A university robotics laboratory needs a quadcopter drone that also works under water. It must fly to a spot on a lake or pool, land on calm fresh water, dive, swim along while holding its depth, surface, right itself and take off again, with nobody touching it. The pilot steers by radio, without a tether.

It carries two cameras that the laboratory owns. One looks straight down in flight: 26 × 18 mm in section and 90 mm long, with a 1/4-20 thread. The other looks at the lake bed during a dive, in a pressure case 28 mm across and 77 mm long. The laboratory's chargers serve 14.8 V lithium packs. Students will change packs and repair the machine, so the electronics must come out for work at a bench.

Cost matters moderately: this is a middle-priced research tool.

The maker is a small prototype workshop. It has lathes, mills, saws, sheet-metal and wood tools, laser cutting and several kinds of 3D printing. Outside firms supply castings, mouldings, circuit boards, coatings and catalogue parts.

| Target | Value |
|---|---|
| Yearly number | 5 |
| Mass, ready to fly with cameras | 2.7 kg |
| Camera payload | 0.12 kg |
| Size over turning propellers | within an 850 mm circle |
| Height | 350 mm at most |
| Full thrust in air | at least 1.8 times the weight |
| Endurance | 15 min mixed, 8 of them flying |
| Depth and sealing | 3 m, IP68 |
| Radio reach under water | 3 m deep, 10 m sideways |
| From afloat to sinking | 40 s at most |
| Hard landing | 87 N on one foot |
| Emergency stop | by hand, clear of the propellers, works without software |

**Design reasoning**

**A craft that must weigh what it displaces**

A diving craft has to weigh about as much as the water it displaces, so volume sets mass. At 2.7 kg with 0.15 litres of ballast, it may displace 2.85 litres at most. The other cases are 29 kPa of water at 3 m (1,000 × 9.81 × 3), 87 N on one foot, and full thrust on each arm.

**One set of propellers for air and water**

Separate thrusters would let the craft stay upright under water. Two of them with controllers, at about 100 g each, would add 7% to a tight mass. I use the four air propellers for both and lay the whole craft on its side to swim.

The propellers are 12 inch (305 mm) on a 450 mm motor diagonal, which leaves 13 mm between tips and sweeps 755 mm. With the same gap, 14 inch would sweep about 880 mm and break the limit. At equal thrust, 10 inch needs about 20% more hover power.

At 7,500 rpm and 0.3 N m a motor, the four lift about 63 N. The motors give 0.0147 N m an ampere, so just over 0.58 N m at their 40 A limit.

Water is 815 times as dense as air. At 250 rpm a propeller needs 815 × (250/7,500)² × 0.3 = 0.27 N m and pushes 14 N. At 400 rpm it would need 0.70 N m, beyond the peak. The flight board therefore holds the rotors to 250 rpm, but only while the pilot's switch says water and a wet sensor agrees. A broken lead reads as flight. The motors run wet, so they need no shaft seals.

**Ballast that tips the craft**

A cylinder on the hull's axis would sink the craft level, with the propellers pointing up. I put it 27 mm off the axis. Its 40 mm bore and 120 mm stroke hold 151 ml, against 114 g of reserve buoyancy.

The offset alone is not enough. At neutral, 114 g at 27 mm moves the centre of gravity only 0.9 mm sideways, and water low in the hull steadies the craft. That rules out a bladder. A loose stainless piston of 86 g rides on the water instead. It has risen 91 mm at neutral, which lifts the centre of gravity by 86 × 91 / 3,250 = 2.4 mm. I expect 77° of tilt at neutral and 90° with 125 ml. Emptying brings the piston down again and should right the craft.

**Dry tube, flooded frame**

Sealing the whole frame would trap too much air: arms and pods alone hold more than half a litre, and only 0.38 is wanted. Only a clear polycarbonate tube, 112 mm outside and 106 mm inside, stays dry. It stands upright through the frame. At the relief valve's 0.5 bar its hoop stress is 0.05 × 53 / 3 = 0.9 MPa.

The pieces are heavy for the tube's volume. About 0.38 litres of rigid closed-cell foam in the frame makes up the difference; without it the craft would sink. One waist has no upper foam, which offsets the cylinder's weight. Steel discs of 2 g under pods and feet set the final trim.

**Shells and legs without moulds**

Five a year pay for no mould. The frame is two nylon powder prints with 1.2 mm walls, closed by 24 screws into a box section, which full thrust, 16 N at its end, stresses by under 2 MPa. Two prints shrink differently, so the eight holes near the hull are round and locate the lower half, while those further out are slotted along the arm.

The legs are printed too. A foot's 87 N bends a leg by roughly 10 MPa. A milled polycarbonate ring carries the legs. It is bonded to the tube under a turned shoulder, which sets its height; the epoxy carries the landings. At its inner screw holes it sees at most 87 N × 72 mm over a section of 12 × 11 mm, or 26 MPa.

**Closing the hull**

The hatch is a 1.5 mm aluminium plate on a soft 4 mm gasket in a 3 mm groove, held by six screws through a flooded lid. That squeezes the gasket 25% at the screws and less between them, which is why the silicone is thick and soft.

The bottom cap has two O-rings of 2 mm cord in a 1.65 mm gap, squeezed 17%. Each arm's leads leave through a potted penetrator. The cylinder's air goes into the hull: squeezing about 1.17 litres of air by 150 ml raises the pressure by roughly 15 kPa.

**Pump, piston and valve**

The reversible peristaltic pump moves 4 ml/s. At the end of emptying, when the hull's air is no longer compressed, only the pump's suction moves it. At 0.66 bar that is 83 N, against an expected 13 N of seal friction (0.1 bar), or 38 N after a long rest. The piston's O-rings are therefore soft, lightly squeezed and greased, and the hoses bear full vacuum.

A normally closed valve keeps the hull's air from pushing the water out. Its 2.6 mm seat at 1.5 bar holds 0.8 N, and the coil gives 2 N rated. Reed sensors stop the pump at both ends.

**Power, radio and the stop**

Two 14.8 V, 3,600 mAh packs, which suit the laboratory's chargers, stand low on either side of the tube's axis. Their leads plug into a power board under the hatch, which feeds four 50 A controllers in the flooded arms.

The radio is a 72 MHz set, since 2.4 GHz dies within a few decimetres of water. Its aerial leaves through a gland in the cap.

To hold its depth, the craft must read it. The cap has no room for a fifth M10 bulkhead, so the pressure sensor sits in a 7 mm sleeve that is bonded in from below, where the water presses its flange against the cap. It resolves 0.2 mbar, or 2 mm of water. With its lead it weighs about 1 g in water, less than one trim disc.

The stop knob sits under the cap, about 220 mm below the blades. It opens the gate line of the power board's transistors and so cuts every drive without firmware.

**Building and opening it**

Cylinder, pump, valve, receiver and boards go onto one printed cradle, which is wired and piped at the bench and screwed to the cap. The pump and inlet hoses are too short to bend between fixed barbs, so the pump is lowered into one and the cap's inlet rises into the other. Cradle and cap then slide into the tube together.

Packs drop in from above under two quarter-turn keepers. With the 24 screws, the dive camera, its clip and the tape round two arms off, the lower shell slides down the tube and opens all four arms.

**Check against the brief**

- Number: met. Five a year need no mould.
- Mass: missed. It is 3.14 kg against 2.7, because it displaces 3.25 litres. Reaching 2.7 kg means taking out 0.44 kg and 0.44 litres together, which no cheap change does: would the laboratory accept 3.14 kg?
- Payload: met, 50 + 70 = 120 g in that mass. One camera looks down from under the cap, the other out of the side that tips down.
- Size: met, 755 mm across of 850 and 308 mm high of 350.
- Thrust: met by calculation, 63 / 30.8 = 2.0 against 1.8.
- Endurance: to be tested. Hover at 10 A a rotor for 8 minutes takes 5.3 Ah, and 7 minutes of swimming at an estimated 7 A takes 0.8 Ah, out of 7.2 Ah. The low-voltage return at 14.0 V may come sooner.
- Depth and IP68: to be tested. The gasket between the hatch screws is the weak place, and how far the plate bows there has to be worked out.
- Radio reach: to be tested; it depends on the water.
- Sinking: met by calculation, 114 / 4 = 29 s against 40.
- Landing: legs and ring meet 87 N by calculation, the legs at 10 of about 45 MPa and the ring, with its stress doubled at the screw holes, at 52 of about 60; the ring's glue, which is also peeled, and the screw inserts in the legs are to be tested. At the real mass that is 2.8 g.
- Emergency stop: partly met. It works without software and sits well below the blades, but the hand has to reach in under them. A pull rod on a crank at the knob must lead to a handle beyond the propellers' sweep, within the 850 mm circle, and rise outward so that a tilted landing can't strike it. Its stiffness, drag and effect on the trim have to be worked out, and no jolt may turn the knob.
- Bench repair: met for boards, receiver, pump and valve; missed for the speed controllers, which are bonded into the arms. They need screwed clamps instead, and plugs inside the hull that are small enough to come out with the penetrators. Room for the clamps beside the foam has to be worked out, and so has a plug that carries 40 A and passes the 12.9 mm bore of the port's nut.
- Holding depth, surfacing and righting: to be tested. The sensor in the cap gives the flight board the depth to hold, and the rotors have the force for it: 4 × 14 = 56 N, against the 0.36 N that a full cylinder's excess of 151 − 114 = 37 g weighs. The control that tips their thrust has to be tested too, and so has steady running at 250 rpm, where a motor gives its controller only 0.4 V to time itself by. At neutral the thrust points 13° off level, and lying flat takes 11 g of excess weight; with a full cylinder it points 26° down, so the control must tilt the craft back. Trimmed beyond 80° at neutral, the craft could surface and stay on its side, so the discs must keep it below that.
- Landing on water and take-off from it: to be tested, and on calm water only. The waterline is just 8 mm below the blades, so the sink rate that keeps them dry has to be worked out.
- Cost: not costed; bought parts and prints have to be priced before release.

Two more points stay open. Every pack change means six hatch screws, which the laboratory has yet to accept, and stopping the rotors and emptying on a lost signal depend on firmware that must be written and proved before release.

The model that follows still lacks the stop's rod and the controllers' clamps and plugs. Both hold up its release, and the rod must be on before anyone runs it with propellers. They come on top of the 3.14 kg, and fewer trim discs or more foam must make up for what they weigh in water, or the waterline climbs toward the blades.

design.py (build123d, millimetres) builds the pieces and their assembly, and ends with product, the parts list, where each made piece names the folder of its shop programs. Its other words: bodies: what moves as one, the first standing still; joins: how the copies of a body hold; joints: a tree, each at 0 in the pose drawn; holds_by: the pair that keeps a setting, or hand, or load; stops: copies that meet at the end of a range; cables: drawn only; order: each copy with the way it comes from, and how far; show: about six seconds of the product at work; in_place: wound, tied or threaded where it sits; yearly: how many are made in a year; spec: the ratings, loads, sizes and flows of such a product; drives: what moves each axis; tools: tool points with their payload; balances: it walks, flies, swims or balances. Part 1 of 3:

FILE: design.py
"""Amphibious ballast quadcopter: it flies, floats, and dives by filling an off-centre cylinder, which also tips it on its side.

The dry hull is a clear tube with a cap below and a hatch above. It passes through an X-shaped frame that floods freely.
The craft stands on its feet, as in flight. It is laid out with the red arms and the ballast cylinder toward +Y, and then turned to its HEADING.
"""
import functools
import math

from build123d import *


# ---- Heights above the floor
SEAM_Z = 223
RING_Z = 96
CAP_Z = 62
HEADING = 180
DIAGONALS = (-45, 45, 135, 225)  # arms 1 to 4; 2 and 3 are the red ones

# ---- Frame: sizes along an arm, heights from the seam
ARM_REACH = 225
ARM_ROWS = [  # place along the arm, half width, height above the seam, depth below it
    (35, 76, 46, 35), (50, 59, 39, 31), (65, 45.5, 33, 26.5), (80, 35, 28.5, 22), (95, 28, 25.5, 18), (110, 23.5, 23.5, 15.5), (125, 20.5, 22, 14),
    (140, 18.5, 21, 13.5), (155, 17, 20, 13), (170, 16, 19.5, 13), (185, 15.5, 19, 13), (200, 16, 19, 14), (215, 20, 22, 20)]
ARM_FULL = {1: 0.62, -1: 0.66}  # how square the upper and the lower section is
ARM_LEAN = 0.12
WALL = 1.2
PRINT_TURN = 45  # the shells are turned so about X, to stand across the diagonal of the printer's bed
BEAD_OUT, BEAD_H = 1, 1.2
POD_R, POD_TOP_R, POD_SKIRT_R = 23.5, 22, 20
POD_UP, POD_DOWN, POD_DECK = 25, 27, 3
NECK_UP, NECK_DOWN, NECK_T = 33, 28, 3
ARM_SCREWS = [(130, 0), (170, 0)]
BODY_SCREWS = [(63, 35), (63, -35)]
POD_SCREWS = [(ARM_REACH, 15), (ARM_REACH, -15)]  # inside the skirt: they close the arm's end against twisting
SHELL_SCREWS = ARM_SCREWS + BODY_SCREWS + POD_SCREWS
BOSS_D, WELL_BOSS_D, WELL_D, WELL_Z, SPIGOT_H, SHELL_HOLE_D = 7, 9.4, 6.2, -4, 1, 3.5
ARM_SLOT, POD_SLOT = 0.6, 1  # two prints shrink unlike: the body's screws centre the lower shell, and its far holes are so much longer along the arm
VENT_X, VENT_D, VENT_FOOT, WAIST_VENT, DRAIN_X = 80, 3.2, 14, (68, 23), 190
GROMMET_X, GROMMET_D, GROMMET_Z, GROMMET_H = 193, 9, 19.5, 4
LENS_ENDS = ((71, 7), (101, 2.5))  # place and radius of each end
LENS_SEAT_Z, LENS_FLANGE, LENS_KEEL, LAMP_X = -14, 1.5, (-24.5, -16.5), 80
TAPE_FROM, TAPE_TO, TAPE_GAP, TAPE_T = 68, 196, 0.12, 0.3
PATCH_W, PATCH_Z = 32, (4, 28)  # grey tape on the two side waists
ESC_SIZE, ESC_X, ESC_Z = (46, 24, 9), 99, 12
BULLET_D, BULLET_L, BULLET_X, BULLETS = 4.4, 18, 150, [(6.2, 10.5), (6.2, 5.5), (-6.2, 8)]  # the phases' plugs, across and up
COMB_FOOT, COMB_ROOT, COMB_MOUTH, FINGER_T = 2.5, 15, 3.7, 1  # the plugs snap in between long, thin fingers
PRINT_PLAY = 0.4  # a side, where a printed face must pass another piece

# ---- Trim
# The craft displaces 3.25 litres and weighs 3.14 kg with its cables (3.09 without). It floats level on 114 g of reserve, and is 36 g heavy with the cylinder full.
# Nothing above the hatch's plate holds air, so the waterline lies at 273 mm, 8 mm under the blades' lowest point and 15 mm under their plane.
# Empty, the centre of gravity lies 1 mm straight below the centre of buoyancy. The steel piston (86 g) rises with the water, and both tip the craft toward the red arms:
# 77 degrees when neutral, 90 with 125 ml, 116 when full. Emptying brings the piston down, and it rights itself with 90 ml left.
# In the float test, discs are put on or taken off from outside: up to four in each pod for mass and list, and up to two in each foot. One moved from a foot to a pod adds 7 degrees.
# It is trimmed to 80 degrees at most when neutral: tipped further, it can come up on its side and stay there.
TRIM_D, TRIM_T, POD_DISCS, FOOT_DISCS = 15, 1.5, (1, 1, 1, 1), 1
POD_TRIM_Z, FOOT_TRIM_R, FOOT_TRIM_Z = -9, 149, 4.8
FLOAT_LAYERS = {  # rigid closed-cell foam of 150 kg/m3 in the frame: underside from the seam, thickness, and the edge along an arm (place, half width), from the waist on
    "keel": (-20, 12, [(46.2, 46.2), (63, 30), (78, 13)]),
    "arm": (-8, 10, [(51.2, 51.2), (80, 29.4), (110, 17.6), (155, 11.1), (200, 10.3)]),
    "waist": (2, 12, [(50, 50), (80, 27.2), (108, 16.6)]),
    "top": (14, 8, [(47.2, 47.2), (65, 30.8), (87, 15.6)])}
FLOAT_TOP = sum(FLOAT_LAYERS["top"][:2])
FLOAT_WAISTS, FLOAT_RIBS = (0, 90, 180), 22  # the waist between the white arms has no foam, which offsets the cylinder's weight; degrees from a waist to its ribs
FLOAT_PLAY, FLOAT_LANE, FLOAT_DRAIN, FLOAT_WINDOW = 0.6, 12.6, 3, 14  # round tube and bosses; free beside the speed controller; the gap at a waist; for the lamp's light

# ---- Motors and propellers: heights from the motor's base
MOTOR_Z = SEAM_Z + POD_UP
MOTOR_R, MOTOR_BASE_H, MOTOR_H = 21, 10, 33
MOTOR_HOLES = [(12.5, 45), (9.5, 135), (12.5, 225), (9.5, 315)]  # radius and angle: the standard 19 x 25 cross of M3
STATOR_R, STATOR_Z, STATOR_H, BEARING_Z = 17.5, 12, 12, (1.5, 20)
PROP_SEAT, PROP_HUB_D, PROP_HUB_H, PROP_BORE, PROP_FLATS = 36, 17, 9, 8, 6.4
PROP_PITCH = 97
BLADE_ROWS = [(6, 11, 6), (18, 18, 4.6), (32, 26, 3.6), (48, 28, 3), (68, 26, 2.5), (90, 22.5, 2.1), (112, 18.5, 1.7), (134, 14.5, 1.4), (152.4, 10, 1)]  # radius, chord, thickness
PROP_ANGLES = (-24, 42, 19, -81)
NUT_D, NUT_H, NUT_THREAD, NUT_TAPPED, NUT_DRILLED = 16, 15, 6, 8.5, 10.2
NUT_FLATS, NUT_FLATS_H = 14, 3  # for the spanner

# ---- Hull
TUBE_D, TUBE_BORE = 112, 106
CAP_H, CAP_EDGE_R, CAP_FLOOR, CAP_DISH_D, SPIGOT_L = 7, 6, 4, 88, 18
TUBE_Z = CAP_Z + CAP_H
COLLAR_Z = SEAM_Z + NECK_UP
COLLAR_D, COLLAR_H, COLLAR_SOCKET, COLLAR_RIM_Z = 123, 14.5, 8, 6
TUBE_L = COLLAR_Z + COLLAR_SOCKET - TUBE_Z
RING_T, RING_D, EAR_R, EAR_W, EAR_FILLET, EAR_CORNER = 11, 127, 96, 18, 14, 5
TUBE_STEP_D, TUBE_STEP_L = 111.2, RING_Z + RING_T - TUBE_Z  # this shoulder sets the leg ring's height
RING_BORE = TUBE_STEP_D + 0.2  # with room for the epoxy, which carries the landings
TUBE_TOP_L, SOCKET_BORE = COLLAR_SOCKET + 0.5, TUBE_STEP_D + 0.2  # the top end is turned like the foot, with room for the cement
KEY_DEPTH, KEY_ANGLE = 1, DIAGONALS[1]  # a flat on the tube's top end and in the collar's socket turns the ports to the arms
SEAT_D, SEAT_L = 106.6, 19  # bored for the cap's O-rings
MOUTH_D, MOUTH_L, MOUTH_RAMP = 107.6, 7.4, 1.5  # wider than the O-rings, so that the screw holes can't cut them
SEAL_Z, SEAL_ROOT_D, SEAL_W = (10.4, 14.8), 103.3, 2.7  # from the tube's end; the rings are squeezed 17% and fitted with PTFE grease
PRY_CUTTER_D, PRY_DEPTH, PRY_Z, PRY_H = 20, 3, 5, 2.5  # two notches under the tube's end, to lever the cap out
CAP_SCREW_Z, CAP_SCREW_TAPPED, CAP_SCREW_DRILLED = 5, 7, 7.8
CAP_SCREWS = (-45, 45, 135, 240)  # one is out of step, so that the cap closes in one position only
CRADLE_SCREW_R, CRADLE_SCREW_TAPPED, CRADLE_SCREW_DRILLED = 48, 6.8, 7.8
COLLAR_SCREW_R, COLLAR_SCREW_TAPPED, COLLAR_SCREW_DRILLED = 58.9, 6, 7
COLLAR_SCREWS = (0, 90, 180, 278)  # in the waists, where a key reaches them; one is out of step, which clocks the collar
PORT_UP, PORT_D, PORT_FACE_D, PORT_FACE_R = 18, 14.2, 20, 55  # where the leads leave the hull, through a spot face
PORT_Z = SEAM_Z + PORT_UP
PORT_THREAD, PORT_SHANK, PORT_RELIEF, PORT_HEAD_D, PORT_HEAD_L, PORT_CUP_D, PORT_CUP = 14, 8.3, (12.6, 2), 19, 9.7, 9.5, 16
PORT_HOLES = {"left": (2.2, 0, 3.6), "right": (-2.2, 0, 3.6), "signal": (0, 3.3, 2.1)}  # across, up, diameter
SADDLE_R, PORT_NUT = 51, (17, 3)  # the saddle's flat, from the hull's axis; the nut, across flats and high
SEAL_T, SEAL_FITTED = 1, 0.8  # the sealing washers
PORT_HEAD_R = PORT_FACE_R + SEAL_FITTED
HATCH_D, LUG_R, LUG_D, LUGS, LUG_FILLET = 125, 65.5, 9, 6, 3
GROOVE_ID, GROOVE_OD, GROOVE_DEPTH, GASKET_OD, GASKET_T = 109.5, 121.5, 3, 116.5, 4  # silicone of 40 Shore A, thick and soft enough to follow the plate between its screws
PLATE_Z, PLATE_T = COLLAR_Z + COLLAR_H, 1.5  # the plate that seals the hatch, under the lid
LID_Z = PLATE_Z + PLATE_T
LID_WALL_H, LID_LUG_H, LID_H = 15, 19, 31
LID_T, LID_DRAIN, LID_VENT_D, LID_NOTCH = 1.1, (12, 1.5), 3, (14, 17)  # its wall
INLET_AT = (-20.5, -28)
INLET_AF, INLET_HEAD, INLET_THREAD, INLET_THREAD_L, INLET_RELIEF = 14, 4, 8, 10.5, (6.6, 2)
STRAINER_D, STRAINER_T, PLENUM_D, PLENUM_L = 9, 1, 8, 2
BULKHEADS = SWITCH_AT, RELIEF_AT, GLAND_AT, WET_AT = (-29.5, -11), (-29.5, 10), (29.5, -11), (29.5, 10)  # stop switch, relief valve, aerial and wet sensor, under the cap
BULKHEAD_THREAD, BULKHEAD_L, BULKHEAD_AF, BULKHEAD_HEAD, KNOB_D, KNOB_H, KNOB_TURN = 10, 14, 16, 3, 12, 5, 90  # the standard M10 x 1 bulkhead of all four
BULKHEAD_Z, AERIAL_D = CAP_Z - SEAL_FITTED, 1
DEPTH_AT, DEPTH_D, DEPTH_L, DEPTH_FLANGE = (24, -30.5), 7, 8, (10, 2)  # the depth sensor is bonded in, where no M10 bulkhead has room

# ---- Legs
LEG_ROWS = [  # height, inner and outer radius, width
    (6, 142, 154, 11), (21, 136, 148.5, 11), (36, 127.5, 141.5, 11.5), (51, 116.5, 133, 12), (66, 102, 122.5, 13), (81, 79, 110, 14.5), (RING_Z, 71, 95, 16)]
FOOT_R, FOOT_D, FOOT_H, LEG_WALL = 150, 25, 9, 3.5
LEG_CHANNEL = (5, 4, 1.5, 1, 1)  # its depth at the five middle rows: shallow where a landing bends the leg most
LEG_SCREWS, LEG_DRAIN_Z = (78, 89), 88
COUNTERBORE_D, COUNTERBORE_H = 6, 3

# ---- Cradle and ballast: heights above the floor
CRADLE_Z = TUBE_Z + SPIGOT_L
CRADLE_R, CRADLE_WALL, CRADLE_FLOOR, CRADLE_EAR_T, CRADLE_TOP = 52.4, 1.6, 1.6, 3, 222
CRADLE_EAR_X, GUSSET, GUSSET_L = 28, (6.5, 13), 14
CHANNEL_X, POCKET_X, POCKET_Y, POCKET_LEAD, PAD_H = 18, 21, 22.3, 0.8, 5  # the pockets are open toward the tube, and take packs up to 27 x 44.5
WINDOW_X, WINDOW_Z = 33, (105, 203)  # in the pockets' side walls, and behind the cylinder
BATTERY_SIZE, BATTERY_X = (26, 43, 137), 36.2
CUSHION_SIZE, CUSHION_FITTED, CUSHION_X = (18, 24, 5), 3.4, 32.5
FLOOR_Z = CRADLE_Z - 3  # the pockets' floors hang in the cap's dish, which keeps the packs low
SIDE_PAD_SIZE, SIDE_PAD_Z = (5, 16, 56), 121
PULL_W, PULL_T, PULL_Y, PULL_LAP, PULL_UP = 10, 0.4, 12, 40, 34
BATTERY_Z = FLOOR_Z + CRADLE_FLOOR + CUSHION_FITTED
KEEPER_Z = BATTERY_Z + BATTERY_SIZE[2]
KEEPER_AT, KEEPER_L, KEEPER_W, KEEPER_T, KEEPER_TURN = (17, -3), 12, 9, 7.3, 90
PADDLE, KEEPER_LUG_H, KEEPER_LEAD = (10.5, 2.4, 24), 2, 1.5
PIVOT_D, PIVOT_L, PIVOT_THREAD_L, PIVOT_HEAD = 4, 8, 6, (7, 3)  # a standard shoulder screw
WAVE_BORE, WAVE_D, WAVE_T, WAVE_FREE = 4.3, 8, 0.15, 1.1  # the spring under its head, squeezed 0.4 to 8 N
CYLINDER_Y, CYLINDER_D, CYLINDER_BORE, STROKE = 27, 44, 40, 120
CYLINDER_Z, CYLINDER_POCKET_D = CAP_Z + CAP_FLOOR + 0.5, CYLINDER_D + 1  # it stands in a pocket of the cap's rim, which also clocks the cradle
PLUG_FLANGE, PLUG_SPIGOT, PLUG_SPIGOT_D, PLUG_TAPPED, PLUG_DRILLED = 9, 4, 39.8, 6, 7.3
PLUG_PORT_Z, PLUG_FLAT, PLUG_BORE, PLUG_PORT_TAPPED = 4.3, 21.3, 4.2, 7.5  # the side port, and the flat that its barb seals on
CHEEK_T, CHEEK_W = 3, 10
FITTING_THREAD, FITTING_L, FITTING_AF, FITTING_HEAD = 5, 6, 8, 3.5  # a standard M5 hose barb
STOP_SEAT, STOP_L, STOP_FLANGE, STOP_BORE, STOP_SCREW_Z = 41, 8, 1, 32, 5  # the seat is wider than the bore, so that the screw holes can't cut the O-rings
PISTON_D, PISTON_H, PISTON_GROOVES, PISTON_ROOT_D, PISTON_GROOVE_W = 39.6, 13, (3, 10), 35.6, 3.2  # only suction brings it back, so its rings are soft, lightly squeezed and fitted with PTFE grease
MAGNET_SIZE, MAGNET_SEAT, PISTON_WELL = (30, 22, 3), (30.1, 3.3), (20, 7.5)  # the well sets the piston's weight
CYLINDER_L = PLUG_SPIGOT + PISTON_H + STROKE + STOP_L
PISTON_Z = CYLINDER_Z + PLUG_FLANGE + PLUG_SPIGOT
MAGNET_Z = PISTON_Z + PISTON_H - MAGNET_SEAT[1] + MAGNET_SIZE[2] / 2  # its middle, with the cylinder empty
SENSOR_SIZE, SENSOR_LEAD = (4, 4, 10), 7  # a reed closes before the magnet is abreast of it, so each stands so far beyond the stroke's end
WATER_BORE, BARB_D, BARB_L, HOSE_D, HOSE_BEND = 2.5, 4, 8, 6, 20  # the hose's least bend is 15
PUMP_Z, PUMP_PORT_X, PUMP_PORT_OUT, PUMP_PORT_DOWN = 137, 14, 8, 22
PUMP_LUGS, PUMP_LUG_T = [(24, 14), (-24, 14), (26, -14), (-26, -14)], 4
PAD_Y = -(POCKET_Y + CRADLE_WALL + PAD_H)
VALVE_TURN, VALVE_OUT = -83, 49.5  # the valve stands on this line from the cylinder's axis, with its elbow under the pump's outlet
VALVE_BODY, VALVE_SEAT, VALVE_LIFT, VALVE_SCREW, VALVE_SCREW_Z = (14, 26, 14.5), 6.5, 1.5, 9.5, 6
ELBOW_OUT, ELBOW_D, ELBOW_H, COIL_D, COIL_H = 15.5, 7, 11, 22, 26
VALVE_AT = Vector(VALVE_OUT, 0).rotate(Axis.Z, VALVE_TURN) + (0, CYLINDER_Y, CYLINDER_Z)
INLET_BARB = Vector(*INLET_AT, BULKHEAD_Z + INLET_THREAD_L + 0.5)  # where the hoses end
PUMP_BARBS = [Vector(x, PAD_Y - PUMP_PORT_OUT, PUMP_Z - PUMP_PORT_DOWN - 0.5) for x in (-PUMP_PORT_X, PUMP_PORT_X)]
ELBOW_BARB = VALVE_AT + Vector(ELBOW_OUT, 0, ELBOW_H + 0.5).rotate(Axis.Z, VALVE_TURN)
CYLINDER_HOSE = (PLUG_FLAT + FITTING_HEAD + 0.5, VALVE_OUT - VALVE_BODY[0] / 2 - 0.5)  # from and to, along the valve's line

# ---- Electrics
BOARD_T, BOARD_CORNER, SMALL_PLUG_H = 1.6, 3, 7
BALLAST_BOARD, BALLAST_HOLES, BALLAST_Z = (58, 42), (50, 34), 184
FLIGHT_BOARD, FLIGHT_HOLES, FLIGHT_Z, DAMPER_H, DAMPER_STUD = (40, 54), (32, 46), 179, 8, 6
POWER_BOARD, POWER_T, POWER_Z, POWER_NOTCH = (41, 96), 2, 223.5, 9
POSTS, POST_D = [(16, 6.5), (-16, 6.5), (16, -26), (-16, -26)], 8
COLUMN_Y, COLUMN_FOOT, BRIDGE_T, BRIDGE_H, CORBEL_H = -1, 151, 6.2, 5, 11  # the columns' front and foot; the bridge that joins the pockets' front walls, and its corbels
FLIGHT_Y = COLUMN_Y - DAMPER_H
DAMPERS = [(x * FLIGHT_HOLES[0] / 2, FLIGHT_Z + z * FLIGHT_HOLES[1] / 2) for x in (1, -1) for z in (1, -1)]
XT90 = {"size": (21, 10.5, 17), "pitch": 10.9, "pin": 4.7, "hole": 5, "plug": 10}  # the standard plugs' sizes
XT60 = {"size": (16, 8, 16), "pitch": 7.2, "pin": 4.2, "hole": 4.5, "plug": 8}
PACK_SOCKETS = [(0, -11, 0), (0, 11, 180)]  # place and turn; unturned, minus lies toward -X
CONTROLLER_SOCKETS = [(9, -42.5, 0), (9, 42.5, 180), (-9, 42.5, 180), (-9, -42.5, 0)]
RECEIVER_SIZE, RECEIVER_Y = (22, 10, 30), -2
SENSORS = [(-CHANNEL_X + 2, 5, MAGNET_Z - SENSOR_LEAD), (POSTS[0][0] - 6, 1.5, MAGNET_Z + STROKE + SENSOR_LEAD)]  # empty and full, beside the cylinder
INSERT_D, WASHER_T = 4, 0.5
CONNECTORS = {  # the middle of each small plug on its board
    "flight": {"J1": (15.5, -11.5), "J2": (0, -21), "J3": (-15.5, -11)},
    "ballast": {"J1": (0, 17.5), "J2": (-14, 16.5), "J3": (-5, -16.5), "J4": (6, -16.5), "J5": (14, 16.5), "J6": (15.5, -16.5), "J7": (-15.5, -16.5), "J8": (25.5, -6.5)},
    "power": {"J7": (14, -33.8), "J8": (14, 33.8), "J9": (-14, 33.8), "J10": (-14, -33.8)},
    "power, below": {"J11": (-11.5, -34.2), "J12": (-1.5, -34.2), "J13": (10.5, -34.2)}}

# ---- Cameras
AIR_CAMERA, AIR_HEAD, HOLDER_L, HOLDER_WALL = (26, 90, 18), (28, 26), 28, 2
HOLDER_PAD, HOLDER_GAP = 5, 0.6
MOUNT_D, MOUNT_PITCH, MOUNT_DEPTH, MOUNT_SCREW_L, MOUNT_HEAD = 6.35, 1.27, 6.5, 7.9, (9.5, 2)  # the standard 1/4-20 camera thread
DIVE_CAMERA_Y, DIVE_CAMERA_Z, DIVE_CAMERA_D, DIVE_CAMERA_L = 72.5, 109, 28, 77
CLIP_Z, CLIP_H, CLIP_WALL, CLIP_GAP = RING_Z + RING_T, 30, 2.5, 1
CLIP_RIB, CLIP_RIB_OUT, CLIP_NOTCH = 10, 22, 6
CLIP_SCREW_X, CLIP_EAR_D, CLIP_EAR_T = 18.5, 8, 3.5  # the front half comes off, to free the camera
CLIP_FEET, CLIP_FOOT_D = [(14, 58), (-14, 58)], 3.1  # two screws from under the ring

UP = (Align.CENTER, Align.CENTER, Align.MIN)
DOWN = (Align.CENTER, Align.CENTER, Align.MAX)
CUT = Mode.SUBTRACT


def polar(radius, angle):
    return radius * math.cos(math.radians(angle)), radius * math.sin(math.radians(angle))


def headed(vector):
    """A place or a direction of the layout, as it lies in the craft once that is turned to its heading."""
    return [round(v, 3) for v in Vector(vector).rotate(Axis.Z, HEADING)]


def turned(*outline):
    """A body of revolution about Z from its (radius, height) corners."""
    with BuildPart() as body:
        with BuildSketch(Plane.XZ):
            Polygon(*outline, align=None)
        revolve(axis=Axis.Z)
    return body.part


def tapped_hole(d, core, tapped, drilled):
    """A blind tapped hole that enters at the origin and runs down, with the drill's point."""
    return turned((0, 0), (0, -drilled - 0.3 * core), (core / 2, -drilled), (core / 2, -tapped), (d / 2, -tapped), (d / 2, 0))


def barb(z, way):
    """The corners of a hose barb, from its root at z to its tip."""
    r = BARB_D / 2
    return [(r, z), (r, z + way * 4.5), (r + 0.3, z + way * 5), (r - 0.15, z + way * BARB_L)]


# ======== Frame

@functools.cache
def arm_skin(side, grow=0.0, past=0.0):
    """The upper (1) or lower (-1) half of one arm along X, grown or shrunk; past reaches over the seam."""
    sections = []
    for k, row in enumerate(ARM_ROWS):
        before, after = ARM_ROWS[max(k - 1, 0)], ARM_ROWS[min(k + 1, len(ARM_ROWS) - 1)]
        half, high = (row[i] + grow * math.hypot(1, (after[i] - before[i]) / (after[0] - before[0])) for i in (1, 2 if side > 0 else 3))
        full = ARM_FULL[side]
        with BuildSketch(Plane.YZ.offset(row[0])) as section:
            with BuildLine():
                for y in (half, -half):
                    Bezier((y, -side * past), (y * (1 - ARM_LEAN), side * high * full), (y * full, side * high), (0, side * high))
                Line((half, -side * past), (-half, -side * past))
            make_face()
        sections.append(section.sketch.face())
    with BuildPart() as skin:
        loft(sections)
    return skin.part


def seam_outline(grow):
    """The plan of the bead that runs along the seam of one arm."""
    with BuildSketch() as plan:
        with BuildLine():
            edge = [(x, half + (BEAD_OUT + grow) * math.hypot(1, (half - ARM_ROWS[min(k + 1, len(ARM_ROWS) - 1)][1]) / 15)) for k, (x, half, *_) in enumerate(ARM_ROWS)]
            for y in (1, -1):
                Spline([(x, y * half) for x, half in edge])
            for x, half in (edge[0], edge[-1]):
                Line((x, half), (x, -half))
        make_face()
    return plan.sketch


def quarter():
    """The room that belongs to one arm."""
    with BuildPart() as room:
        with BuildSketch():
            Polygon((0, 0), (300, -300), (300, 300), align=None)
        extrude(amount=60, both=True)
    return room.part


def pod(side, wall=0.0):
    """The upper cup or the lower skirt of a motor pod; with a wall, the room in it."""
    with BuildPart() as body:
        with BuildSketch(Plane.XZ):
            with BuildLine():
                if side > 0:
                    end, r, start = POD_UP - POD_DECK * bool(wall), POD_TOP_R - wall, -bool(wall)
                else:
                    end, r, start = -POD_DOWN - bool(wall), POD_SKIRT_R - wall, bool(wall)
                Polyline((POD_R - wall, start), (0, start), (0, end), (r, end))
                RadiusArc((r, end), (POD_R - wall, start), side * 160)
            make_face()
        revolve(axis=Axis.Z)
        if not wall:
            fillet(body.edges().filter_by(GeomType.CIRCLE).group_by(Axis.Z)[-1 if side > 0 else 0], 1)
    return Pos(ARM_REACH, 0) * body.part


def lens_outline(grow):
    (x0, r0), (x1, r1) = LENS_ENDS
    lean = math.degrees(math.acos((r0 - r1) / (x1 - x0)))
    a, b = (Vector(x, 0) + polar(r + grow, lean) for x, r in LENS_ENDS)
    with BuildSketch() as plan:
        with BuildLine():
            Line(a, b)
            ThreePointArc(b, (x1 + r1 + grow, 0), (b.X, -b.Y))
            Line((b.X, -b.Y), (a.X, -a.Y))
            ThreePointArc((a.X, -a.Y), (x0 - r0 - grow, 0), a)
        make_face()
    return plan.sketch


def hollow_arm(side):
    """Half an arm with its pod and seam bead, hollowed."""
    with BuildPart() as arm:
        add(arm_skin(side))
        add(pod(side))
        with BuildSketch():
            add(seam_outline(0))
            with Locations((ARM_REACH, 0)):
                Circle(POD_R + BEAD_OUT)
        extrude(amount=side * BEAD_H)
        add(arm_skin(side, -WALL, 0.5), mode=CUT)
        add(pod(side, WALL), mode=CUT)
    return arm.part


def pod_lugs(width):
    """The plan of the two lugs that stand in from a pod's wall."""
    with BuildSketch() as plan:
        for x, y in POD_SCREWS:
            with Locations((x, y + math.copysign(5, y))):
                SlotCenterToCenter(10, width, rotation=90)
        with Locations((ARM_REACH, 0)):
            Circle(POD_R - WALL + 0.4, mode=Mode.INTERSECT)
    return plan.sketch


def screw_seats(d, in_pod=True):
    """The plan of one size at the lower shell's screws: round at the body, and slotted along the arm further out."""
    with BuildSketch() as plan:
        with Locations(*BODY_SCREWS):
            Circle(d / 2)
        with Locations(*ARM_SCREWS):
            SlotCenterToCenter(ARM_SLOT, d)
        if in_pod:
            with Locations(*POD_SCREWS):
                SlotCenterToCenter(POD_SLOT, d)
    return plan.sketch


def waist_vent():
    with BuildPart() as hole, Locations((WAIST_VENT[0], 0, WAIST_VENT[1])):
        Cylinder(2.5, 12, rotation=(0, 55, 0))
    return hole.part


@functools.cache
def make_upper_shell():
    lanes, fork = 2 * BULLETS[0][0], BULLET_D + 2 * FINGER_T
    with BuildPart() as inside:  # screw bosses, the speed controller's saddles, a comb for the phases' plugs and the neck's flange
        with Locations(*[(x, y, 0.5) for x, y in ARM_SCREWS + BODY_SCREWS]):
            Cylinder(BOSS_D / 2, 45, align=UP)
        with Locations(*[(ESC_X + x, 0, ESC_Z + ESC_SIZE[2] / 2) for x in (-12, 14)]):
            Box(5, ESC_SIZE[1], 25, align=UP)
        with BuildSketch(Plane.YZ.offset(BULLET_X)):
            with Locations((0, COMB_FOOT)):
                Rectangle(lanes + fork, 25, align=UP[1:])
            SlotCenterToCenter(2 * COMB_ROOT, lanes - fork, rotation=90, mode=CUT)
            with GridLocations(lanes, 0, 2, 1):
                SlotCenterToCenter(2 * COMB_ROOT, COMB_MOUTH, rotation=90, mode=CUT)
            with Locations(*BULLETS):
                Circle(BULLET_D / 2, mode=CUT)
        extrude(amount=2, both=True)
        with Locations((0, 0, NECK_UP - NECK_T)):
            Cylinder(COLLAR_D / 2 + 2, 20, align=UP)
        add(arm_skin(1, -WALL / 2), mode=Mode.INTERSECT)
    with BuildPart() as arm:
        add(hollow_arm(1))
        add(inside.part)
        extrude(pod_lugs(BOSS_D), amount=13, dir=(0, 0, 1))
        with Locations(*[(x, y, -SPIGOT_H) for x, y in SHELL_SCREWS]):  # the bosses' ends locate the lower shell
            Cylinder(BOSS_D / 2, 3, align=UP)
            Cylinder(1.15, 13, align=UP, mode=CUT)
        with Locations(*[(x, y, VENT_FOOT) for x, y in ARM_SCREWS + [(VENT_X, 0)]]):  # air leaves here as the frame floods, and cools the arm in flight
            Cylinder(VENT_D / 2, 30, align=UP, mode=CUT)
        for x, y in ARM_SCREWS:  # a slot through the boss, right under the roof, opens its vent to the arm
            roof = next(high for at, _, high, _ in ARM_ROWS if at >= x) - WALL
            with Locations((x, y, VENT_FOOT)):
                Box(BOSS_D + 1, VENT_D - 0.4, roof - VENT_FOOT, align=UP, mode=CUT)
        with Locations((GROMMET_X, 0, GROMMET_Z)):
            Cylinder(GROMMET_D / 2 + 1.5, GROMMET_H, align=DOWN)
            Cylinder(GROMMET_D / 2, 2 * GROMMET_H + 2, mode=CUT)
        with Locations((ARM_REACH, 0, POD_UP)):
            Cylinder(5.5, 10, mode=CUT)
            with Locations(*[polar(*hole) for hole in MOTOR_HOLES]):
                Cylinder(1.8, 10, mode=CUT)
        for angle in (-90, 0, 90):  # slits under the motor
            with BuildSketch(Plane((ARM_REACH, 0, POD_UP - 7), x_dir=(0, 0, 1), z_dir=(*polar(1, angle), 0)).offset(POD_R - 6)):
                SlotOverall(9, 3)
            extrude(amount=8, mode=CUT)
        add(quarter(), mode=Mode.INTERSECT)
    with BuildPart() as shell:
        with PolarLocations(0, 4, start_angle=45):
            add(arm.part)
        with Locations((0, 0, NECK_UP)):
            Cylinder(COLLAR_D / 2 - 0.5, NECK_T - 0.5, align=DOWN)
            Cylinder(90, 20, align=UP, mode=CUT)
        with Locations(*[Rot(0, 0, waist + way * FLOAT_RIBS) * Pos(TUBE_D / 2, 0, FLOAT_TOP) for waist in FLOAT_WAISTS for way in (1, -1)]):  # ribs for the floats
            Box(4.5, 5, NECK_UP - FLOAT_TOP - 2, align=(Align.MIN, Align.CENTER, Align.MIN))
        Cylinder(TUBE_D / 2 + PRINT_PLAY, 100, mode=CUT)
        with Locations(*[(*polar(COLLAR_SCREW_R, angle), NECK_UP) for angle in COLLAR_SCREWS]):  # the collar's screws
            Cylinder(1.5, 12, mode=CUT)
        with Locations((0, 0, NECK_UP)), PolarLocations(COLLAR_D / 2 - 2, 4, start_angle=45):  # air under the neck leaves beneath the collar
            Box(14, 3, 2, mode=CUT)
        with PolarLocations(0, 4):
            add(waist_vent(), mode=CUT)
    return shell.part.rotate(Axis.X, PRINT_TURN, transform=True)


@functools.cache
def make_lower_shell():
    with BuildPart() as inside:  # screw wells, the lens's seat and the neck's flange
        extrude(Pos(0, 0, -0.5) * screw_seats(WELL_BOSS_D, in_pod=False), amount=40, dir=(0, 0, -1))
        extrude(Pos(0, 0, LENS_SEAT_Z) * lens_outline(LENS_FLANGE + 0.3), amount=25, dir=(0, 0, -1))
        with Locations((0, 0, NECK_T - NECK_DOWN)):
            Cylinder(TUBE_D / 2 + 5, 20, align=DOWN)
        add(arm_skin(-1, -WALL / 2), mode=Mode.INTERSECT)
    with BuildPart() as arm:
        add(hollow_arm(-1))
        add(inside.part)
        extrude(Pos(0, 0, -0.5) * pod_lugs(WELL_BOSS_D + POD_SLOT), amount=-WELL_Z - 0.5, dir=(0, 0, -1))
        with Locations((ARM_REACH, 0, POD_TRIM_Z)):  # a boss on a rib, for the trim discs
            Cylinder(POST_D / 2, 7, align=UP)
            Box(POD_R - WALL + 0.2, 3, 7, align=(Align.MIN, Align.CENTER, Align.MIN))
            Cylinder(INSERT_D / 2, 7, align=UP, mode=CUT)
        extrude(screw_seats(BOSS_D + 2 * PRINT_PLAY), amount=SPIGOT_H, dir=(0, 0, -1), mode=CUT)
        extrude(screw_seats(SHELL_HOLE_D), amount=10, dir=(0, 0, -1), mode=CUT)
        extrude(Pos(0, 0, WELL_Z) * screw_seats(WELL_D, in_pod=False), amount=40, dir=(0, 0, -1), mode=CUT)
        extrude(lens_outline(PRINT_PLAY), amount=40, dir=(0, 0, -1), mode=CUT)
        with Locations((DRAIN_X, 0)):
            Cylinder(1.5, 20, align=DOWN, mode=CUT)
        with Locations((ARM_REACH, 0, -POD_DOWN / 2)):  # flood holes in the skirt
            for angle in (-90, 0, 90):
                with Locations(Rot(0, 0, angle) * Rot(0, 90, 0)):
                    Cylinder(2.5, 30, align=UP, mode=CUT)
        add(quarter(), mode=Mode.INTERSECT)
    with BuildPart() as shell:
        with PolarLocations(0, 4, start_angle=45):
            add(arm.part)
        with Locations((0, 0, -NECK_DOWN)):
            Cylinder(TUBE_D / 2 + 3, NECK_DOWN + FLOAT_LAYERS["keel"][0], align=UP)  # the floats stand on this rim
            Cylinder(90, 20, align=DOWN, mode=CUT)
        Cylinder(TUBE_D / 2 + PRINT_PLAY, 100, mode=CUT)
        with PolarLocations(TUBE_D / 2 + 1, 4):  # the frame drains along the tube
            Cylinder(4, 40, align=DOWN, mode=CUT)
    return shell.part.rotate(Axis.X, PRINT_TURN, transform=True)


def make_lamp_lens():
    """A teardrop that swells toward the hull; the lamp under the speed controller shines through it."""
    (x0, r0), (x1, r1) = LENS_ENDS
    lean = math.degrees(math.atan2(LENS_KEEL[1] - LENS_KEEL[0], x1 - x0))
    with BuildPart() as keel:
        with BuildSketch():
            add(lens_outline(-0.3))
            Rectangle(2 * x1 + 20, 20, align=UP[1:], mode=CUT)
        revolve(axis=Axis.X)
    with BuildPart() as lens:
        extrude(Pos(0, 0, LENS_SEAT_Z) * lens_outline(0), amount=25, dir=(0, 0, -1))
        add(arm_skin(-1, 1.5), mode=Mode.INTERSECT)
        add(Pos(x0, 0, LENS_KEEL[0]) * Rot(0, -lean, 0) * Rot(90, 0, 0) * Pos(-x0, 0) * keel.part)
        extrude(Pos(0, 0, LENS_SEAT_Z) * lens_outline(LENS_FLANGE), amount=LENS_FLANGE, dir=(0, 0, 1))
    return lens.part


def make_arm_tape():
    layers = []
    for grow in (TAPE_GAP + TAPE_T, TAPE_GAP):
        with BuildPart() as layer:
            extrude(seam_outline(grow), amount=BEAD_H + grow, both=True)
            add(arm_skin(1, grow))
            add(arm_skin(-1, grow))
        layers.append(layer.part)
    with BuildPart() as tape:
        with Locations((TAPE_FROM, 0)):
            Box(TAPE_TO - TAPE_FROM, 120, 90, align=(Align.MIN, Align.CENTER, Align.CENTER))
        add(layers[0], mode=Mode.INTERSECT)
        add(layers[1], mode=CUT)
        extrude(lens_outline(1), amount=40, dir=(0, 0, -1), mode=CUT)
        with Locations(*ARM_SCREWS, (DRAIN_X, 0)):
            Cylinder(WELL_D / 2 + 0.3, 30, align=DOWN, mode=CUT)
        with Locations((GROMMET_X, 0)):
            Cylinder(GROMMET_D / 2 + 2.5, 30, align=UP, mode=CUT)
        with Locations(*ARM_SCREWS, (VENT_X, 0)):
            Cylinder(VENT_D / 2 + 0.3, 40, align=UP, mode=CUT)
    return tape.part


def make_waist_patch():
    """Grey tape across the waist between a white and a red arm, pierced over the vent."""
    with BuildPart() as half:
        with Locations(Rot(0, 0, 45) * Pos(COLLAR_D / 2, 0, PATCH_Z[0])):
            Box(30, PATCH_W / 2, PATCH_Z[1] - PATCH_Z[0], align=(Align.MIN, Align.MAX, Align.MIN))
        add(arm_skin(1, TAPE_GAP + TAPE_T), mode=Mode.INTERSECT)
        add(arm_skin(1, TAPE_GAP), mode=CUT)
    with BuildPart() as patch:
        add(Rot(0, 0, -45) * half.part)
        mirror(about=Plane.XZ)
        add(waist_vent(), mode=CUT)
    return patch.part


def float_plan(layer, boss_d):
    """One arm's share of a layer of closed-cell foam, clear of the tube and the screw bosses."""
    edge = FLOAT_LAYERS[layer][2]
    with BuildSketch() as plan:
        with BuildLine():
            for k in range(0, len(edge) - 1, 2):
                ThreePointArc(*edge[k:k + 3])
            Polyline(edge[-1], (edge[-1][0], 0), (0, 0), edge[0])
        make_face()
        mirror(about=Plane.XZ)
        Circle(TUBE_D / 2 + FLOAT_PLAY, mode=CUT)
        with Locations(*ARM_SCREWS, *BODY_SCREWS):
            Circle(boss_d / 2 + FLOAT_PLAY, mode=CUT)
    return plan.sketch


def lower_float(layer, window):
    """It lies in the lower shell, with a window for the lamp and a gap at each waist for the water."""
    with BuildPart() as block:
        with BuildSketch():
            add(float_plan(layer, WELL_BOSS_D))
            add(window, mode=CUT)
            for angle in (45, -45):
                Rectangle(2 * ARM_REACH, FLOAT_DRAIN, rotation=angle, mode=CUT)
        extrude(amount=FLOAT_LAYERS[layer][1], dir=(0, 0, 1))
    return block.part


def upper_float(layer):
    """It lies across a waist of the upper shell, along X, between two speed controllers, with a notch for the key of the collar's screw."""
    with BuildSketch() as half:
        add(float_plan(layer, BOSS_D))
        with Locations((0, FLOAT_LANE)):
            Rectangle(2 * ARM_REACH, ARM_REACH, align=DOWN[1:], mode=CUT)
    with BuildPart() as block:
        with BuildSketch():
            add(Rot(0, 0, -45) * half.sketch)
            mirror(about=Plane.XZ)
            with Locations((COLLAR_SCREW_R - 1, 0)):
                Circle(3, mode=CUT)
        extrude(amount=FLOAT_LAYERS[layer][1], dir=(0, 0, 1))
    return block.part


def make_keel_float():
    return lower_float("keel", lens_outline(LENS_FLANGE + 0.3 + FLOAT_PLAY))


def make_arm_float():
    return lower_float("arm", Pos(LAMP_X, 0) * Circle(FLOAT_WINDOW / 2))


def make_float():
    return upper_float("waist")


def make_top_float():
    return upper_float("top")


def make_trim_weight():
    with BuildPart() as disc:
        Cylinder(TRIM_D / 2, TRIM_T, align=UP)
        Cylinder(1.7, TRIM_T, align=UP, mode=CUT)
    return disc.part


def make_grommet():
    r = GROMMET_D / 2
    return turned((3.1, -GROMMET_H - 1.2), (r - 0.2, -GROMMET_H - 1.2), (r + 0.7, -GROMMET_H), (r, -GROMMET_H), (r, 0), (r + 1, 0), (r + 0.6, 1.2), (3.4, 1.2))


def make_speed_controller():
    with BuildPart() as unit:
        Box(*ESC_SIZE)
        fillet(unit.edges().filter_by(Axis.X), 2)
        with Locations((0, 0, -ESC_SIZE[2] / 2)), GridLocations(0, 3, 1, 6):  # cooling fins
            Box(24, 1.4, 1.5, align=UP, mode=CUT)
        with Locations((LAMP_X - ESC_X, 0, -ESC_SIZE[2] / 2)), GridLocations(2.5, 0, 2, 1):  # the lamp's socket
            Box(0.5, 0.5, 4, align=UP, mode=CUT)
    return unit.part


def make_phase_plug():
    """A mated pair of bullet connectors in a sealing sleeve, along Z; the motor's half passes the grommet's hole."""
    r, end = BULLET_D / 2, BULLET_L / 2
    return turned((0, -end), (r - 0.8, -end), (r, 2 - end), (r, end - 2), (r - 0.8, end), (0, end))


# ======== Motors and propellers

def make_motor_base():
    with BuildPart() as base:
        add(turned((5.5, 0), (MOTOR_R - 0.6, 0), (MOTOR_R, 0.6), (MOTOR_R, MOTOR_BASE_H), (MOTOR_R - 1.5, MOTOR_BASE_H), (MOTOR_R - 1.5, 5.5), (7.5, 5.5),
                   (7.5, BEARING_Z[1] + 5), (5.5, BEARING_Z[1] + 5), (5.5, BEARING_Z[1]), (4.7, BEARING_Z[1]), (4.7, BEARING_Z[0] + 5), (5.5, BEARING_Z[0] + 5)))
        with Locations(*[polar(*hole) for hole in MOTOR_HOLES]):
            Cylinder(1.5, 5.5, align=UP, mode=CUT)
        with PolarLocations(16, 4):
            Cylinder(2, 5.5, align=UP, mode=CUT)
        with Locations((0, 0, MOTOR_BASE_H - 2.4)), PolarLocations(MOTOR_R, 6):  # windows to the coils
            Box(6, 9, 2.8, mode=CUT)
    return base.part


def make_motor_stator():
    """Twelve coated teeth with their coils."""
    with BuildPart() as stator:
        with BuildSketch(Plane.XY.offset(STATOR_Z)):
            Circle(STATOR_R)
            Circle(STATOR_R - 1.2, mode=CUT)
            with PolarLocations(STATOR_R, 12, start_angle=15):
                Rectangle(4, 1.8, mode=CUT)
            with PolarLocations(12.5, 12):
                Rectangle(8.5, 2.4)
            Circle(9.4)
            Circle(7.5, mode=CUT)
        extrude(amount=STATOR_H)
        with BuildPart(mode=Mode.PRIVATE) as coil:
            with BuildSketch(Plane.YZ.offset(10)):
                SlotOverall(STATOR_H + 5, 4.8, rotation=90)
            extrude(amount=5.8)
        with Locations((0, 0, STATOR_Z + STATOR_H / 2)), PolarLocations(0, 12):
            add(coil.part)
    return stator.part


def make_motor_bearing():
    """Sealed stainless ball bearing 685, 5 x 11 x 5."""
    return turned((2.53, 0), (3.4, 0), (3.4, 0.3), (4.7, 0.3), (4.7, 0), (5.5, 0), (5.5, 5), (4.7, 5), (4.7, 4.7), (3.4, 4.7), (3.4, 5), (2.53, 5))

def make_motor_bell():
    """The bell with its fourteen magnets, shaft, circlip and propeller seat."""
    rim, top, nose = MOTOR_BASE_H + 0.6, BEARING_Z[1] + 5.05, PROP_SEAT + PROP_HUB_H - 1
    with BuildPart() as bell:
        add(turned((0, -0.5), (2.5, -0.5), (2.5, 0.6), (3.3, 0.6), (3.3, BEARING_Z[0] - 0.05), (2.5, BEARING_Z[0] - 0.05), (2.5, top), (3.3, top), (3.3, 28),
                   (MOTOR_R - 1.5, 28), (MOTOR_R - 1.5, rim), (MOTOR_R, rim), (MOTOR_R, 24), (MOTOR_R - 0.4, 24.4), (MOTOR_R, 24.8), (MOTOR_R, 28.5),
                   (MOTOR_R - 3, MOTOR_H - 1.5), (10, MOTOR_H), (8, MOTOR_H + 1), (8, PROP_SEAT), (PROP_BORE / 2 - 0.03, PROP_SEAT), (PROP_BORE / 2 - 0.03, nose),
                   (NUT_THREAD / 2, nose), (NUT_THREAD / 2, nose + 7.5), (NUT_THREAD / 2 - 0.5, nose + 8), (0, nose + 8)))
        with Locations((0, 0, STATOR_Z)), PolarLocations(MOTOR_R - 2.2, 14):
            Box(1.8, 6, STATOR_H, align=UP)
        with Locations((0, 0, 27.5)), PolarLocations(14.5, 6):
            Cylinder(3, 8, align=UP, mode=CUT)
        with Locations(*[(0, y * (PROP_FLATS / 2 + 1 - 0.03), PROP_SEAT) for y in (1, -1)]):  # the flats that turn the propeller
            Box(10, 2, PROP_HUB_H, align=UP, mode=CUT)
    return bell.part


def propeller(hand):
    """12 x 3.8 inch; hand 1 turns anticlockwise, seen from above."""
    sections = []
    for radius, chord, thick in BLADE_ROWS:
        angle = min(math.degrees(math.atan(PROP_PITCH / (2 * math.pi * radius))), 8 + radius * 0.6)
        nose, tail = hand * 0.42 * chord, -hand * 0.58 * chord
        with BuildSketch(Plane.YZ.offset(radius)) as foil:
            with BuildLine():
                Bezier((nose, 0), (nose, 0.95 * thick), (0, 0.9 * thick), (tail, 0.15))
                Line((tail, 0.15), (tail, -0.15))
                Bezier((tail, -0.15), (0, -0.2 * thick), (nose, -0.55 * thick), (nose, 0))
            make_face()
        sections.append(Pos(0, 0, PROP_HUB_H / 2 - 0.8) * Rot(hand * angle, 0, 0) * foil.sketch.face())
    with BuildPart() as blade:
        loft(sections)
    with BuildPart() as prop:
        Cylinder(PROP_HUB_D / 2, PROP_HUB_H, align=UP)
        with PolarLocations(0, 2):
            add(blade.part)
        with BuildSketch():
            Circle(PROP_BORE / 2)
            Rectangle(PROP_BORE, PROP_FLATS, mode=Mode.INTERSECT)
        extrude(amount=PROP_HUB_H, mode=CUT)
    return prop.part


def make_propeller_cw():
    return propeller(-1)


def make_propeller_ccw():
    return propeller(1)


def nut_arc():
    """The bullet's nose: where its flank starts, the flank's radius, and the edge of the flat tip."""
    return (NUT_D / 2, 3), 14, (1.5, NUT_H)


def make_propeller_nut():
    start, radius, tip = nut_arc()
    with BuildPart() as nut:
        with BuildSketch(Plane.XZ):
            with BuildLine():
                Polyline(tip, (0, NUT_H), (0, 0), (NUT_D / 2, 0), start)
                RadiusArc(start, tip, -radius)
            make_face()
        revolve(axis=Axis.Z)
        add(Rot(180, 0, 0) * tapped_hole(NUT_THREAD, NUT_THREAD - 1, NUT_TAPPED, NUT_DRILLED), mode=CUT)
        with GridLocations(0, NUT_FLATS + 4, 1, 2):
            Box(NUT_D, 4, NUT_FLATS_H, align=UP, mode=CUT)
    return nut.part


# ======== Hull

def make_hull_tube():
    """Its ports lie on X and Y, its flat on X; it is turned by KEY_ANGLE when fitted."""
    step, top = TUBE_STEP_D / 2, TUBE_L - TUBE_TOP_L
    with BuildPart() as tube:
        add(turned((MOUTH_D / 2 + 0.3, 0), (step - 0.4, 0), (step, 0.4), (step, TUBE_STEP_L), (TUBE_D / 2, TUBE_STEP_L), (TUBE_D / 2, top), (step, top), (step, TUBE_L - 0.4), (step - 0.4, TUBE_L),
                   (TUBE_BORE / 2, TUBE_L), (TUBE_BORE / 2, SEAT_L + 1), (SEAT_D / 2, SEAT_L), (SEAT_D / 2, MOUTH_L + MOUTH_RAMP), (MOUTH_D / 2, MOUTH_L), (MOUTH_D / 2, 0.3)))
        with Locations((step - KEY_DEPTH, 0, top)):
            Box(5, 40, TUBE_TOP_L, align=(Align.MIN, Align.CENTER, Align.MIN), mode=CUT)
        for angle in CAP_SCREWS:
            with Locations(Rot(0, 0, angle - KEY_ANGLE) * Pos(step, 0, CAP_SCREW_Z) * Rot(0, 90, 0)):  # the cap's screws
                Cylinder(1.7, 12, mode=CUT)
        for angle in range(0, 360, 90):
            with Locations(Rot(0, 0, angle) * Pos(PORT_FACE_R, 0, PORT_Z - TUBE_Z) * Rot(0, 90, 0)):
                Cylinder(PORT_D / 2, 16, mode=CUT)
                Cylinder(PORT_FACE_D / 2, 5, align=UP, mode=CUT)
    return tube.part


def make_bottom_cap():
    outer, land, spigot, top = TUBE_STEP_D / 2, MOUTH_D / 2 - 0.05, SEAT_D / 2 - 0.05, CAP_H + SPIGOT_L
    ramp = CAP_H + MOUTH_L - 0.4
    with BuildPart() as cap:
        with BuildSketch(Plane.XZ) as section:
            Polygon((0, 0), (outer, 0), (outer, CAP_H), (land, CAP_H), (land, ramp), (spigot, ramp + MOUTH_RAMP), (spigot, top - 0.5), (spigot - 0.5, top),
                    (CAP_DISH_D / 2, top), (CAP_DISH_D / 2, CAP_FLOOR), (0, CAP_FLOOR), align=None)
            fillet(section.vertices().group_by(Axis.Y)[0].sort_by(Axis.X)[-1], CAP_EDGE_R)
            with Locations(*[(SEAL_ROOT_D / 2 + 2, CAP_H + z) for z in SEAL_Z]):
                Rectangle(4, SEAL_W, mode=CUT)
        revolve(axis=Axis.Z)
        with Locations(INLET_AT):
            Cylinder(INLET_THREAD / 2 + 0.1, CAP_FLOOR, align=UP, mode=CUT)
        with Locations(DEPTH_AT):
            Cylinder(DEPTH_D / 2 + 0.1, CAP_FLOOR, align=UP, mode=CUT)
        with Locations(*BULKHEADS):
            Cylinder(BULKHEAD_THREAD / 2 + 0.1, CAP_FLOOR, align=UP, mode=CUT)
        with Locations((0, CYLINDER_Y, CAP_FLOOR)):
            Cylinder(CYLINDER_POCKET_D / 2, top, align=UP, mode=CUT)
        with Locations((0, 0, PRY_Z)), PolarLocations(outer - PRY_DEPTH + PRY_CUTTER_D / 2, 2):
            Cylinder(PRY_CUTTER_D / 2, PRY_H, align=UP, mode=CUT)
        for angle in DIAGONALS:
            add(Pos(*polar(CRADLE_SCREW_R, angle), top) * tapped_hole(3, 2.5, CRADLE_SCREW_TAPPED, CRADLE_SCREW_DRILLED), mode=CUT)
        for angle in CAP_SCREWS:
            add(Rot(0, 0, angle) * Pos(land, 0, CAP_H + CAP_SCREW_Z) * Rot(0, 90, 0) * tapped_hole(3, 2.5, CAP_SCREW_TAPPED, CAP_SCREW_DRILLED), mode=CUT)
    return cap.part


def hatch_outline():
    """The hatch's rim with its six lugs."""
    with BuildSketch() as plan:
        Circle(HATCH_D / 2)
        with PolarLocations(LUG_R - 4, LUGS):
            SlotCenterToCenter(8, LUG_D)
        fillet([v for v in plan.vertices() if abs(math.hypot(v.X, v.Y) - HATCH_D / 2) < 0.01], LUG_FILLET)
    return plan.sketch


def socket_outline():
    """The collar's socket, with its flat."""
    with BuildSketch() as plan:
        Circle(SOCKET_BORE / 2)
        with PolarLocations(SOCKET_BORE / 2 - KEY_DEPTH + 2.5, 1, start_angle=KEY_ANGLE):
            Rectangle(5, 40, mode=CUT)
        fillet([v for v in plan.vertices() if v.Y > 1], 8)
    return plan.sketch


def make_hatch_collar():
    with BuildPart() as collar:
        Cylinder(COLLAR_D / 2, COLLAR_RIM_Z, align=UP)
        extrude(Pos(0, 0, COLLAR_RIM_Z) * hatch_outline(), amount=COLLAR_H - COLLAR_RIM_Z, dir=(0, 0, 1))
        Cylinder(TUBE_BORE / 2, COLLAR_H, align=UP, mode=CUT)
        extrude(socket_outline(), amount=COLLAR_SOCKET, dir=(0, 0, 1), mode=CUT)
        with BuildSketch(Plane.XY.offset(COLLAR_H)):
            Circle(GROOVE_OD / 2)
            Circle(GROOVE_ID / 2, mode=CUT)
        extrude(amount=-GROOVE_DEPTH, mode=CUT)
        with PolarLocations(LUG_R, LUGS):
            Cylinder(INSERT_D / 2, COLLAR_H, align=UP, mode=CUT)
        for angle in COLLAR_SCREWS:
            add(Pos(*polar(COLLAR_SCREW_R, angle)) * Rot(180, 0, 0) * tapped_hole(2.5, 2.05, COLLAR_SCREW_TAPPED, COLLAR_SCREW_DRILLED), mode=CUT)
    return collar.part


def make_hatch_gasket():
    with BuildPart() as gasket:
        Cylinder(GASKET_OD / 2, GASKET_T, align=UP)
        Cylinder(GROOVE_ID / 2, GASKET_T, align=UP, mode=CUT)
    return gasket.part


def make_hatch_plate():
    """It closes the dry hull at the waterline."""
    with BuildPart() as plate:
        extrude(hatch_outline(), amount=PLATE_T, dir=(0, 0, 1))
        with PolarLocations(LUG_R, LUGS):
            Cylinder(1.7, PLATE_T, align=UP, mode=CUT)
    return plate.part


def make_hatch_lid():
    """A thin dome over the plate. It floods and drains through its foot, its notches and its crown."""
    r, notch_z, (deep, wide) = HATCH_D / 2, LID_WALL_H + 1.5, LID_NOTCH
    wall = [(r, 0), (r, 4), (r - 0.8, 5), (r - 0.8, LID_WALL_H - 4), (r, LID_WALL_H - 3), (r, LID_WALL_H - 1)]
    notches = PolarLocations(r - 5, LUGS, start_angle=22)
    with BuildPart() as room:
        with BuildSketch(Plane.XZ):
            with BuildLine():
                Polyline((0, LID_H - LID_T), (0, 0), *[(x - LID_T, z) for x, z in wall[:-1]], (r - LID_T, LID_WALL_H - 1.5), (r - LID_T - 1, LID_WALL_H - 0.5))
                RadiusArc((r - LID_T - 1, LID_WALL_H - 0.5), (0, LID_H - LID_T), -133)
            make_face()
        revolve(axis=Axis.Z)
        with Locations(*[at * Pos(1, 0, notch_z - LID_T) for at in notches]):
            Box(deep, wide + 2 * LID_T, 10, align=UP, mode=CUT)
    with BuildPart() as lid:
        with BuildSketch(Plane.XZ):
            with BuildLine():
                Polyline((8, LID_H - 0.2), (7.5, LID_H + 1), (LID_VENT_D / 2, LID_H + 1), (LID_VENT_D / 2, 0), *wall, (r - 1.5, LID_WALL_H + 0.5))
                RadiusArc((r - 1.5, LID_WALL_H + 0.5), (8, LID_H - 0.2), -134)
            make_face()
        revolve(axis=Axis.Z)
        with BuildSketch(), PolarLocations(LUG_R - 2.5, LUGS):
            SlotCenterToCenter(5, LUG_D)
        extrude(amount=LID_LUG_H)
        with Locations(*[at * Pos(0, 0, notch_z) for at in notches]):  # finger notches in the dome
            Box(deep, wide, 10, align=UP, mode=CUT)
        with Locations(Location((0, 2 - r, LID_WALL_H / 2 + 0.5), (90, 0, 0))):  # a pip marks the front
            Cylinder(2, 2.2, align=UP)
        add(room.part, mode=CUT)
        with PolarLocations(r, 2 * LUGS, start_angle=90 / LUGS):  # between these slots the wall holds the plate's rim down
            Box(10, *LID_DRAIN, align=UP, mode=CUT)
        with PolarLocations(LUG_R, LUGS):
            Cylinder(1.8, LID_LUG_H, align=UP, mode=CUT)
    return lid.part


def make_penetrator():
    """It belongs to its speed controller. The leads, with roughened polyurethane jackets, fit the holes in its floor, and the deep cup is filled with epoxy.
    Its head bears on z = 0, and X points down."""
    r, head, (relief, relief_l) = PORT_THREAD / 2, PORT_HEAD_D / 2, PORT_RELIEF
    with BuildPart() as body:
        add(turned((0, -PORT_SHANK), (r - 0.7, -PORT_SHANK), (r, 0.7 - PORT_SHANK), (r, -relief_l), (relief / 2, -relief_l), (relief / 2, 0), (head, 0), (head, PORT_HEAD_L),
                   (PORT_CUP_D / 2, PORT_HEAD_L), (PORT_CUP_D / 2, PORT_HEAD_L - PORT_CUP), (0, PORT_HEAD_L - PORT_CUP)))
        for across, up, d in PORT_HOLES.values():
            with Locations((-up, across)):
                Cylinder(d / 2, 20, mode=CUT)
    return body.part


def make_port_saddle():
    """It gives the penetrator's nut a flat seat inside the round tube; the flat lies on z = 0, and the tube's axis runs along X."""
    with BuildPart() as saddle:
        Cylinder(PORT_HEAD_D / 2, 4, align=UP)
        Cylinder(PORT_THREAD / 2 + 0.25, 4, align=UP, mode=CUT)
        with Locations((0, 0, -SADDLE_R)):
            Cylinder(TUBE_BORE / 2, 30, rotation=(0, 90, 0), mode=Mode.INTERSECT)
    return saddle.part


def bulkhead():
    """The body of stop switch, relief valve, gland and wet sensor; its head bears on z = 0."""
    r = BULKHEAD_THREAD / 2
    with BuildPart() as body:
        with BuildSketch():
            RegularPolygon(BULKHEAD_AF / 2, 6, major_radius=False)
        extrude(amount=-BULKHEAD_HEAD)
        add(turned((0, 0), (r, 0), (r, BULKHEAD_L - 0.7), (r - 0.7, BULKHEAD_L), (0, BULKHEAD_L)))
    return body.part


def make_stop_switch():
    with BuildPart() as body:
        add(bulkhead())
        with Locations((0, 0, -BULKHEAD_HEAD)):
            Cylinder(2.53, 8, align=UP, mode=CUT)
    return body.part


def make_stop_knob():
    """A quarter turn takes the power off all drives."""
    with BuildPart() as knob:
        with Locations((0, 0, -BULKHEAD_HEAD)):
            Cylinder(2.5, 7.9, align=UP)
            Cylinder(KNOB_D / 2, 1.5, align=DOWN)
            Box(3, KNOB_D - 1, KNOB_H, align=DOWN)
    return knob.part


def make_relief_valve():
    """It lets gas out of the hull and no water in; its plug unscrews, to bleed the hull or to join a test pump."""
    with BuildPart() as body:
        add(bulkhead())
        with Locations((0, 0, -BULKHEAD_HEAD)):
            Cylinder(KNOB_D / 2, 2, align=DOWN)
            with Locations((0, 0, -2)):
                Box(KNOB_D, 1.2, 1, align=UP, mode=CUT)
        with Locations((0, 0, BULKHEAD_L)):
            Cylinder(2.5, 6, align=DOWN, mode=CUT)
    return body.part


def make_aerial_gland():
    """The receiver's aerial is pushed out through it at the bench, and its nut squeezes a seal onto the wire."""
    with BuildPart() as body:
        add(bulkhead())
        with BuildSketch(Plane.XY.offset(-BULKHEAD_HEAD)):
            RegularPolygon(BULKHEAD_THREAD / 2, 6, major_radius=False)
        extrude(amount=-KNOB_H)
        Cylinder(AERIAL_D / 2 + 0.05, 4 * BULKHEAD_L, mode=CUT)
    return body.part


def make_wet_sensor():
    """Its output is high while its prism is under water."""
    with BuildPart() as body:
        add(bulkhead())
        add(turned((0, -BULKHEAD_HEAD), (4, -BULKHEAD_HEAD), (4, -BULKHEAD_HEAD - 1), (0, -BULKHEAD_HEAD - 5)))
    return body.part


def make_depth_sensor():
    """Its flange bears on z = 0, and the water presses it against the cap."""
    r, (flange, high) = DEPTH_D / 2, DEPTH_FLANGE
    return turned((0, 0.5 - high), (1.5, 0.5 - high), (1.5, -high), (flange / 2, -high), (flange / 2, 0), (r, 0), (r, DEPTH_L), (0, DEPTH_L))


def make_water_inlet():
    """M8 x 1 bulkhead with a barb for 4 mm hose; its head bears on z = 0."""
    r = INLET_THREAD / 2
    with BuildPart() as inlet:
        with BuildSketch():
            RegularPolygon(INLET_AF / 2, 6, major_radius=False)
        extrude(amount=-INLET_HEAD)
        add(turned((0, 0), (INLET_RELIEF[0] / 2, 0), (INLET_RELIEF[0] / 2, INLET_RELIEF[1]), (r, INLET_RELIEF[1]), (r, INLET_THREAD_L - 0.7), (r - 0.7, INLET_THREAD_L), *barb(INLET_THREAD_L, 1), (0, INLET_THREAD_L + BARB_L)))
        Cylinder(WATER_BORE / 2, 50, mode=CUT)
        with Locations((0, 0, -INLET_HEAD)):
            Cylinder(STRAINER_D / 2 + 0.05, STRAINER_T, align=UP, mode=CUT)
            Cylinder(PLENUM_D / 2, PLENUM_L, align=UP, mode=CUT)  # so that the whole mesh passes water
    return inlet.part


def sealing_washer(bore, outside):
    with BuildPart() as seal:
        Cylinder(outside / 2, SEAL_T, align=UP)
        Cylinder(bore / 2, SEAL_T, align=UP, mode=CUT)
    return seal.part
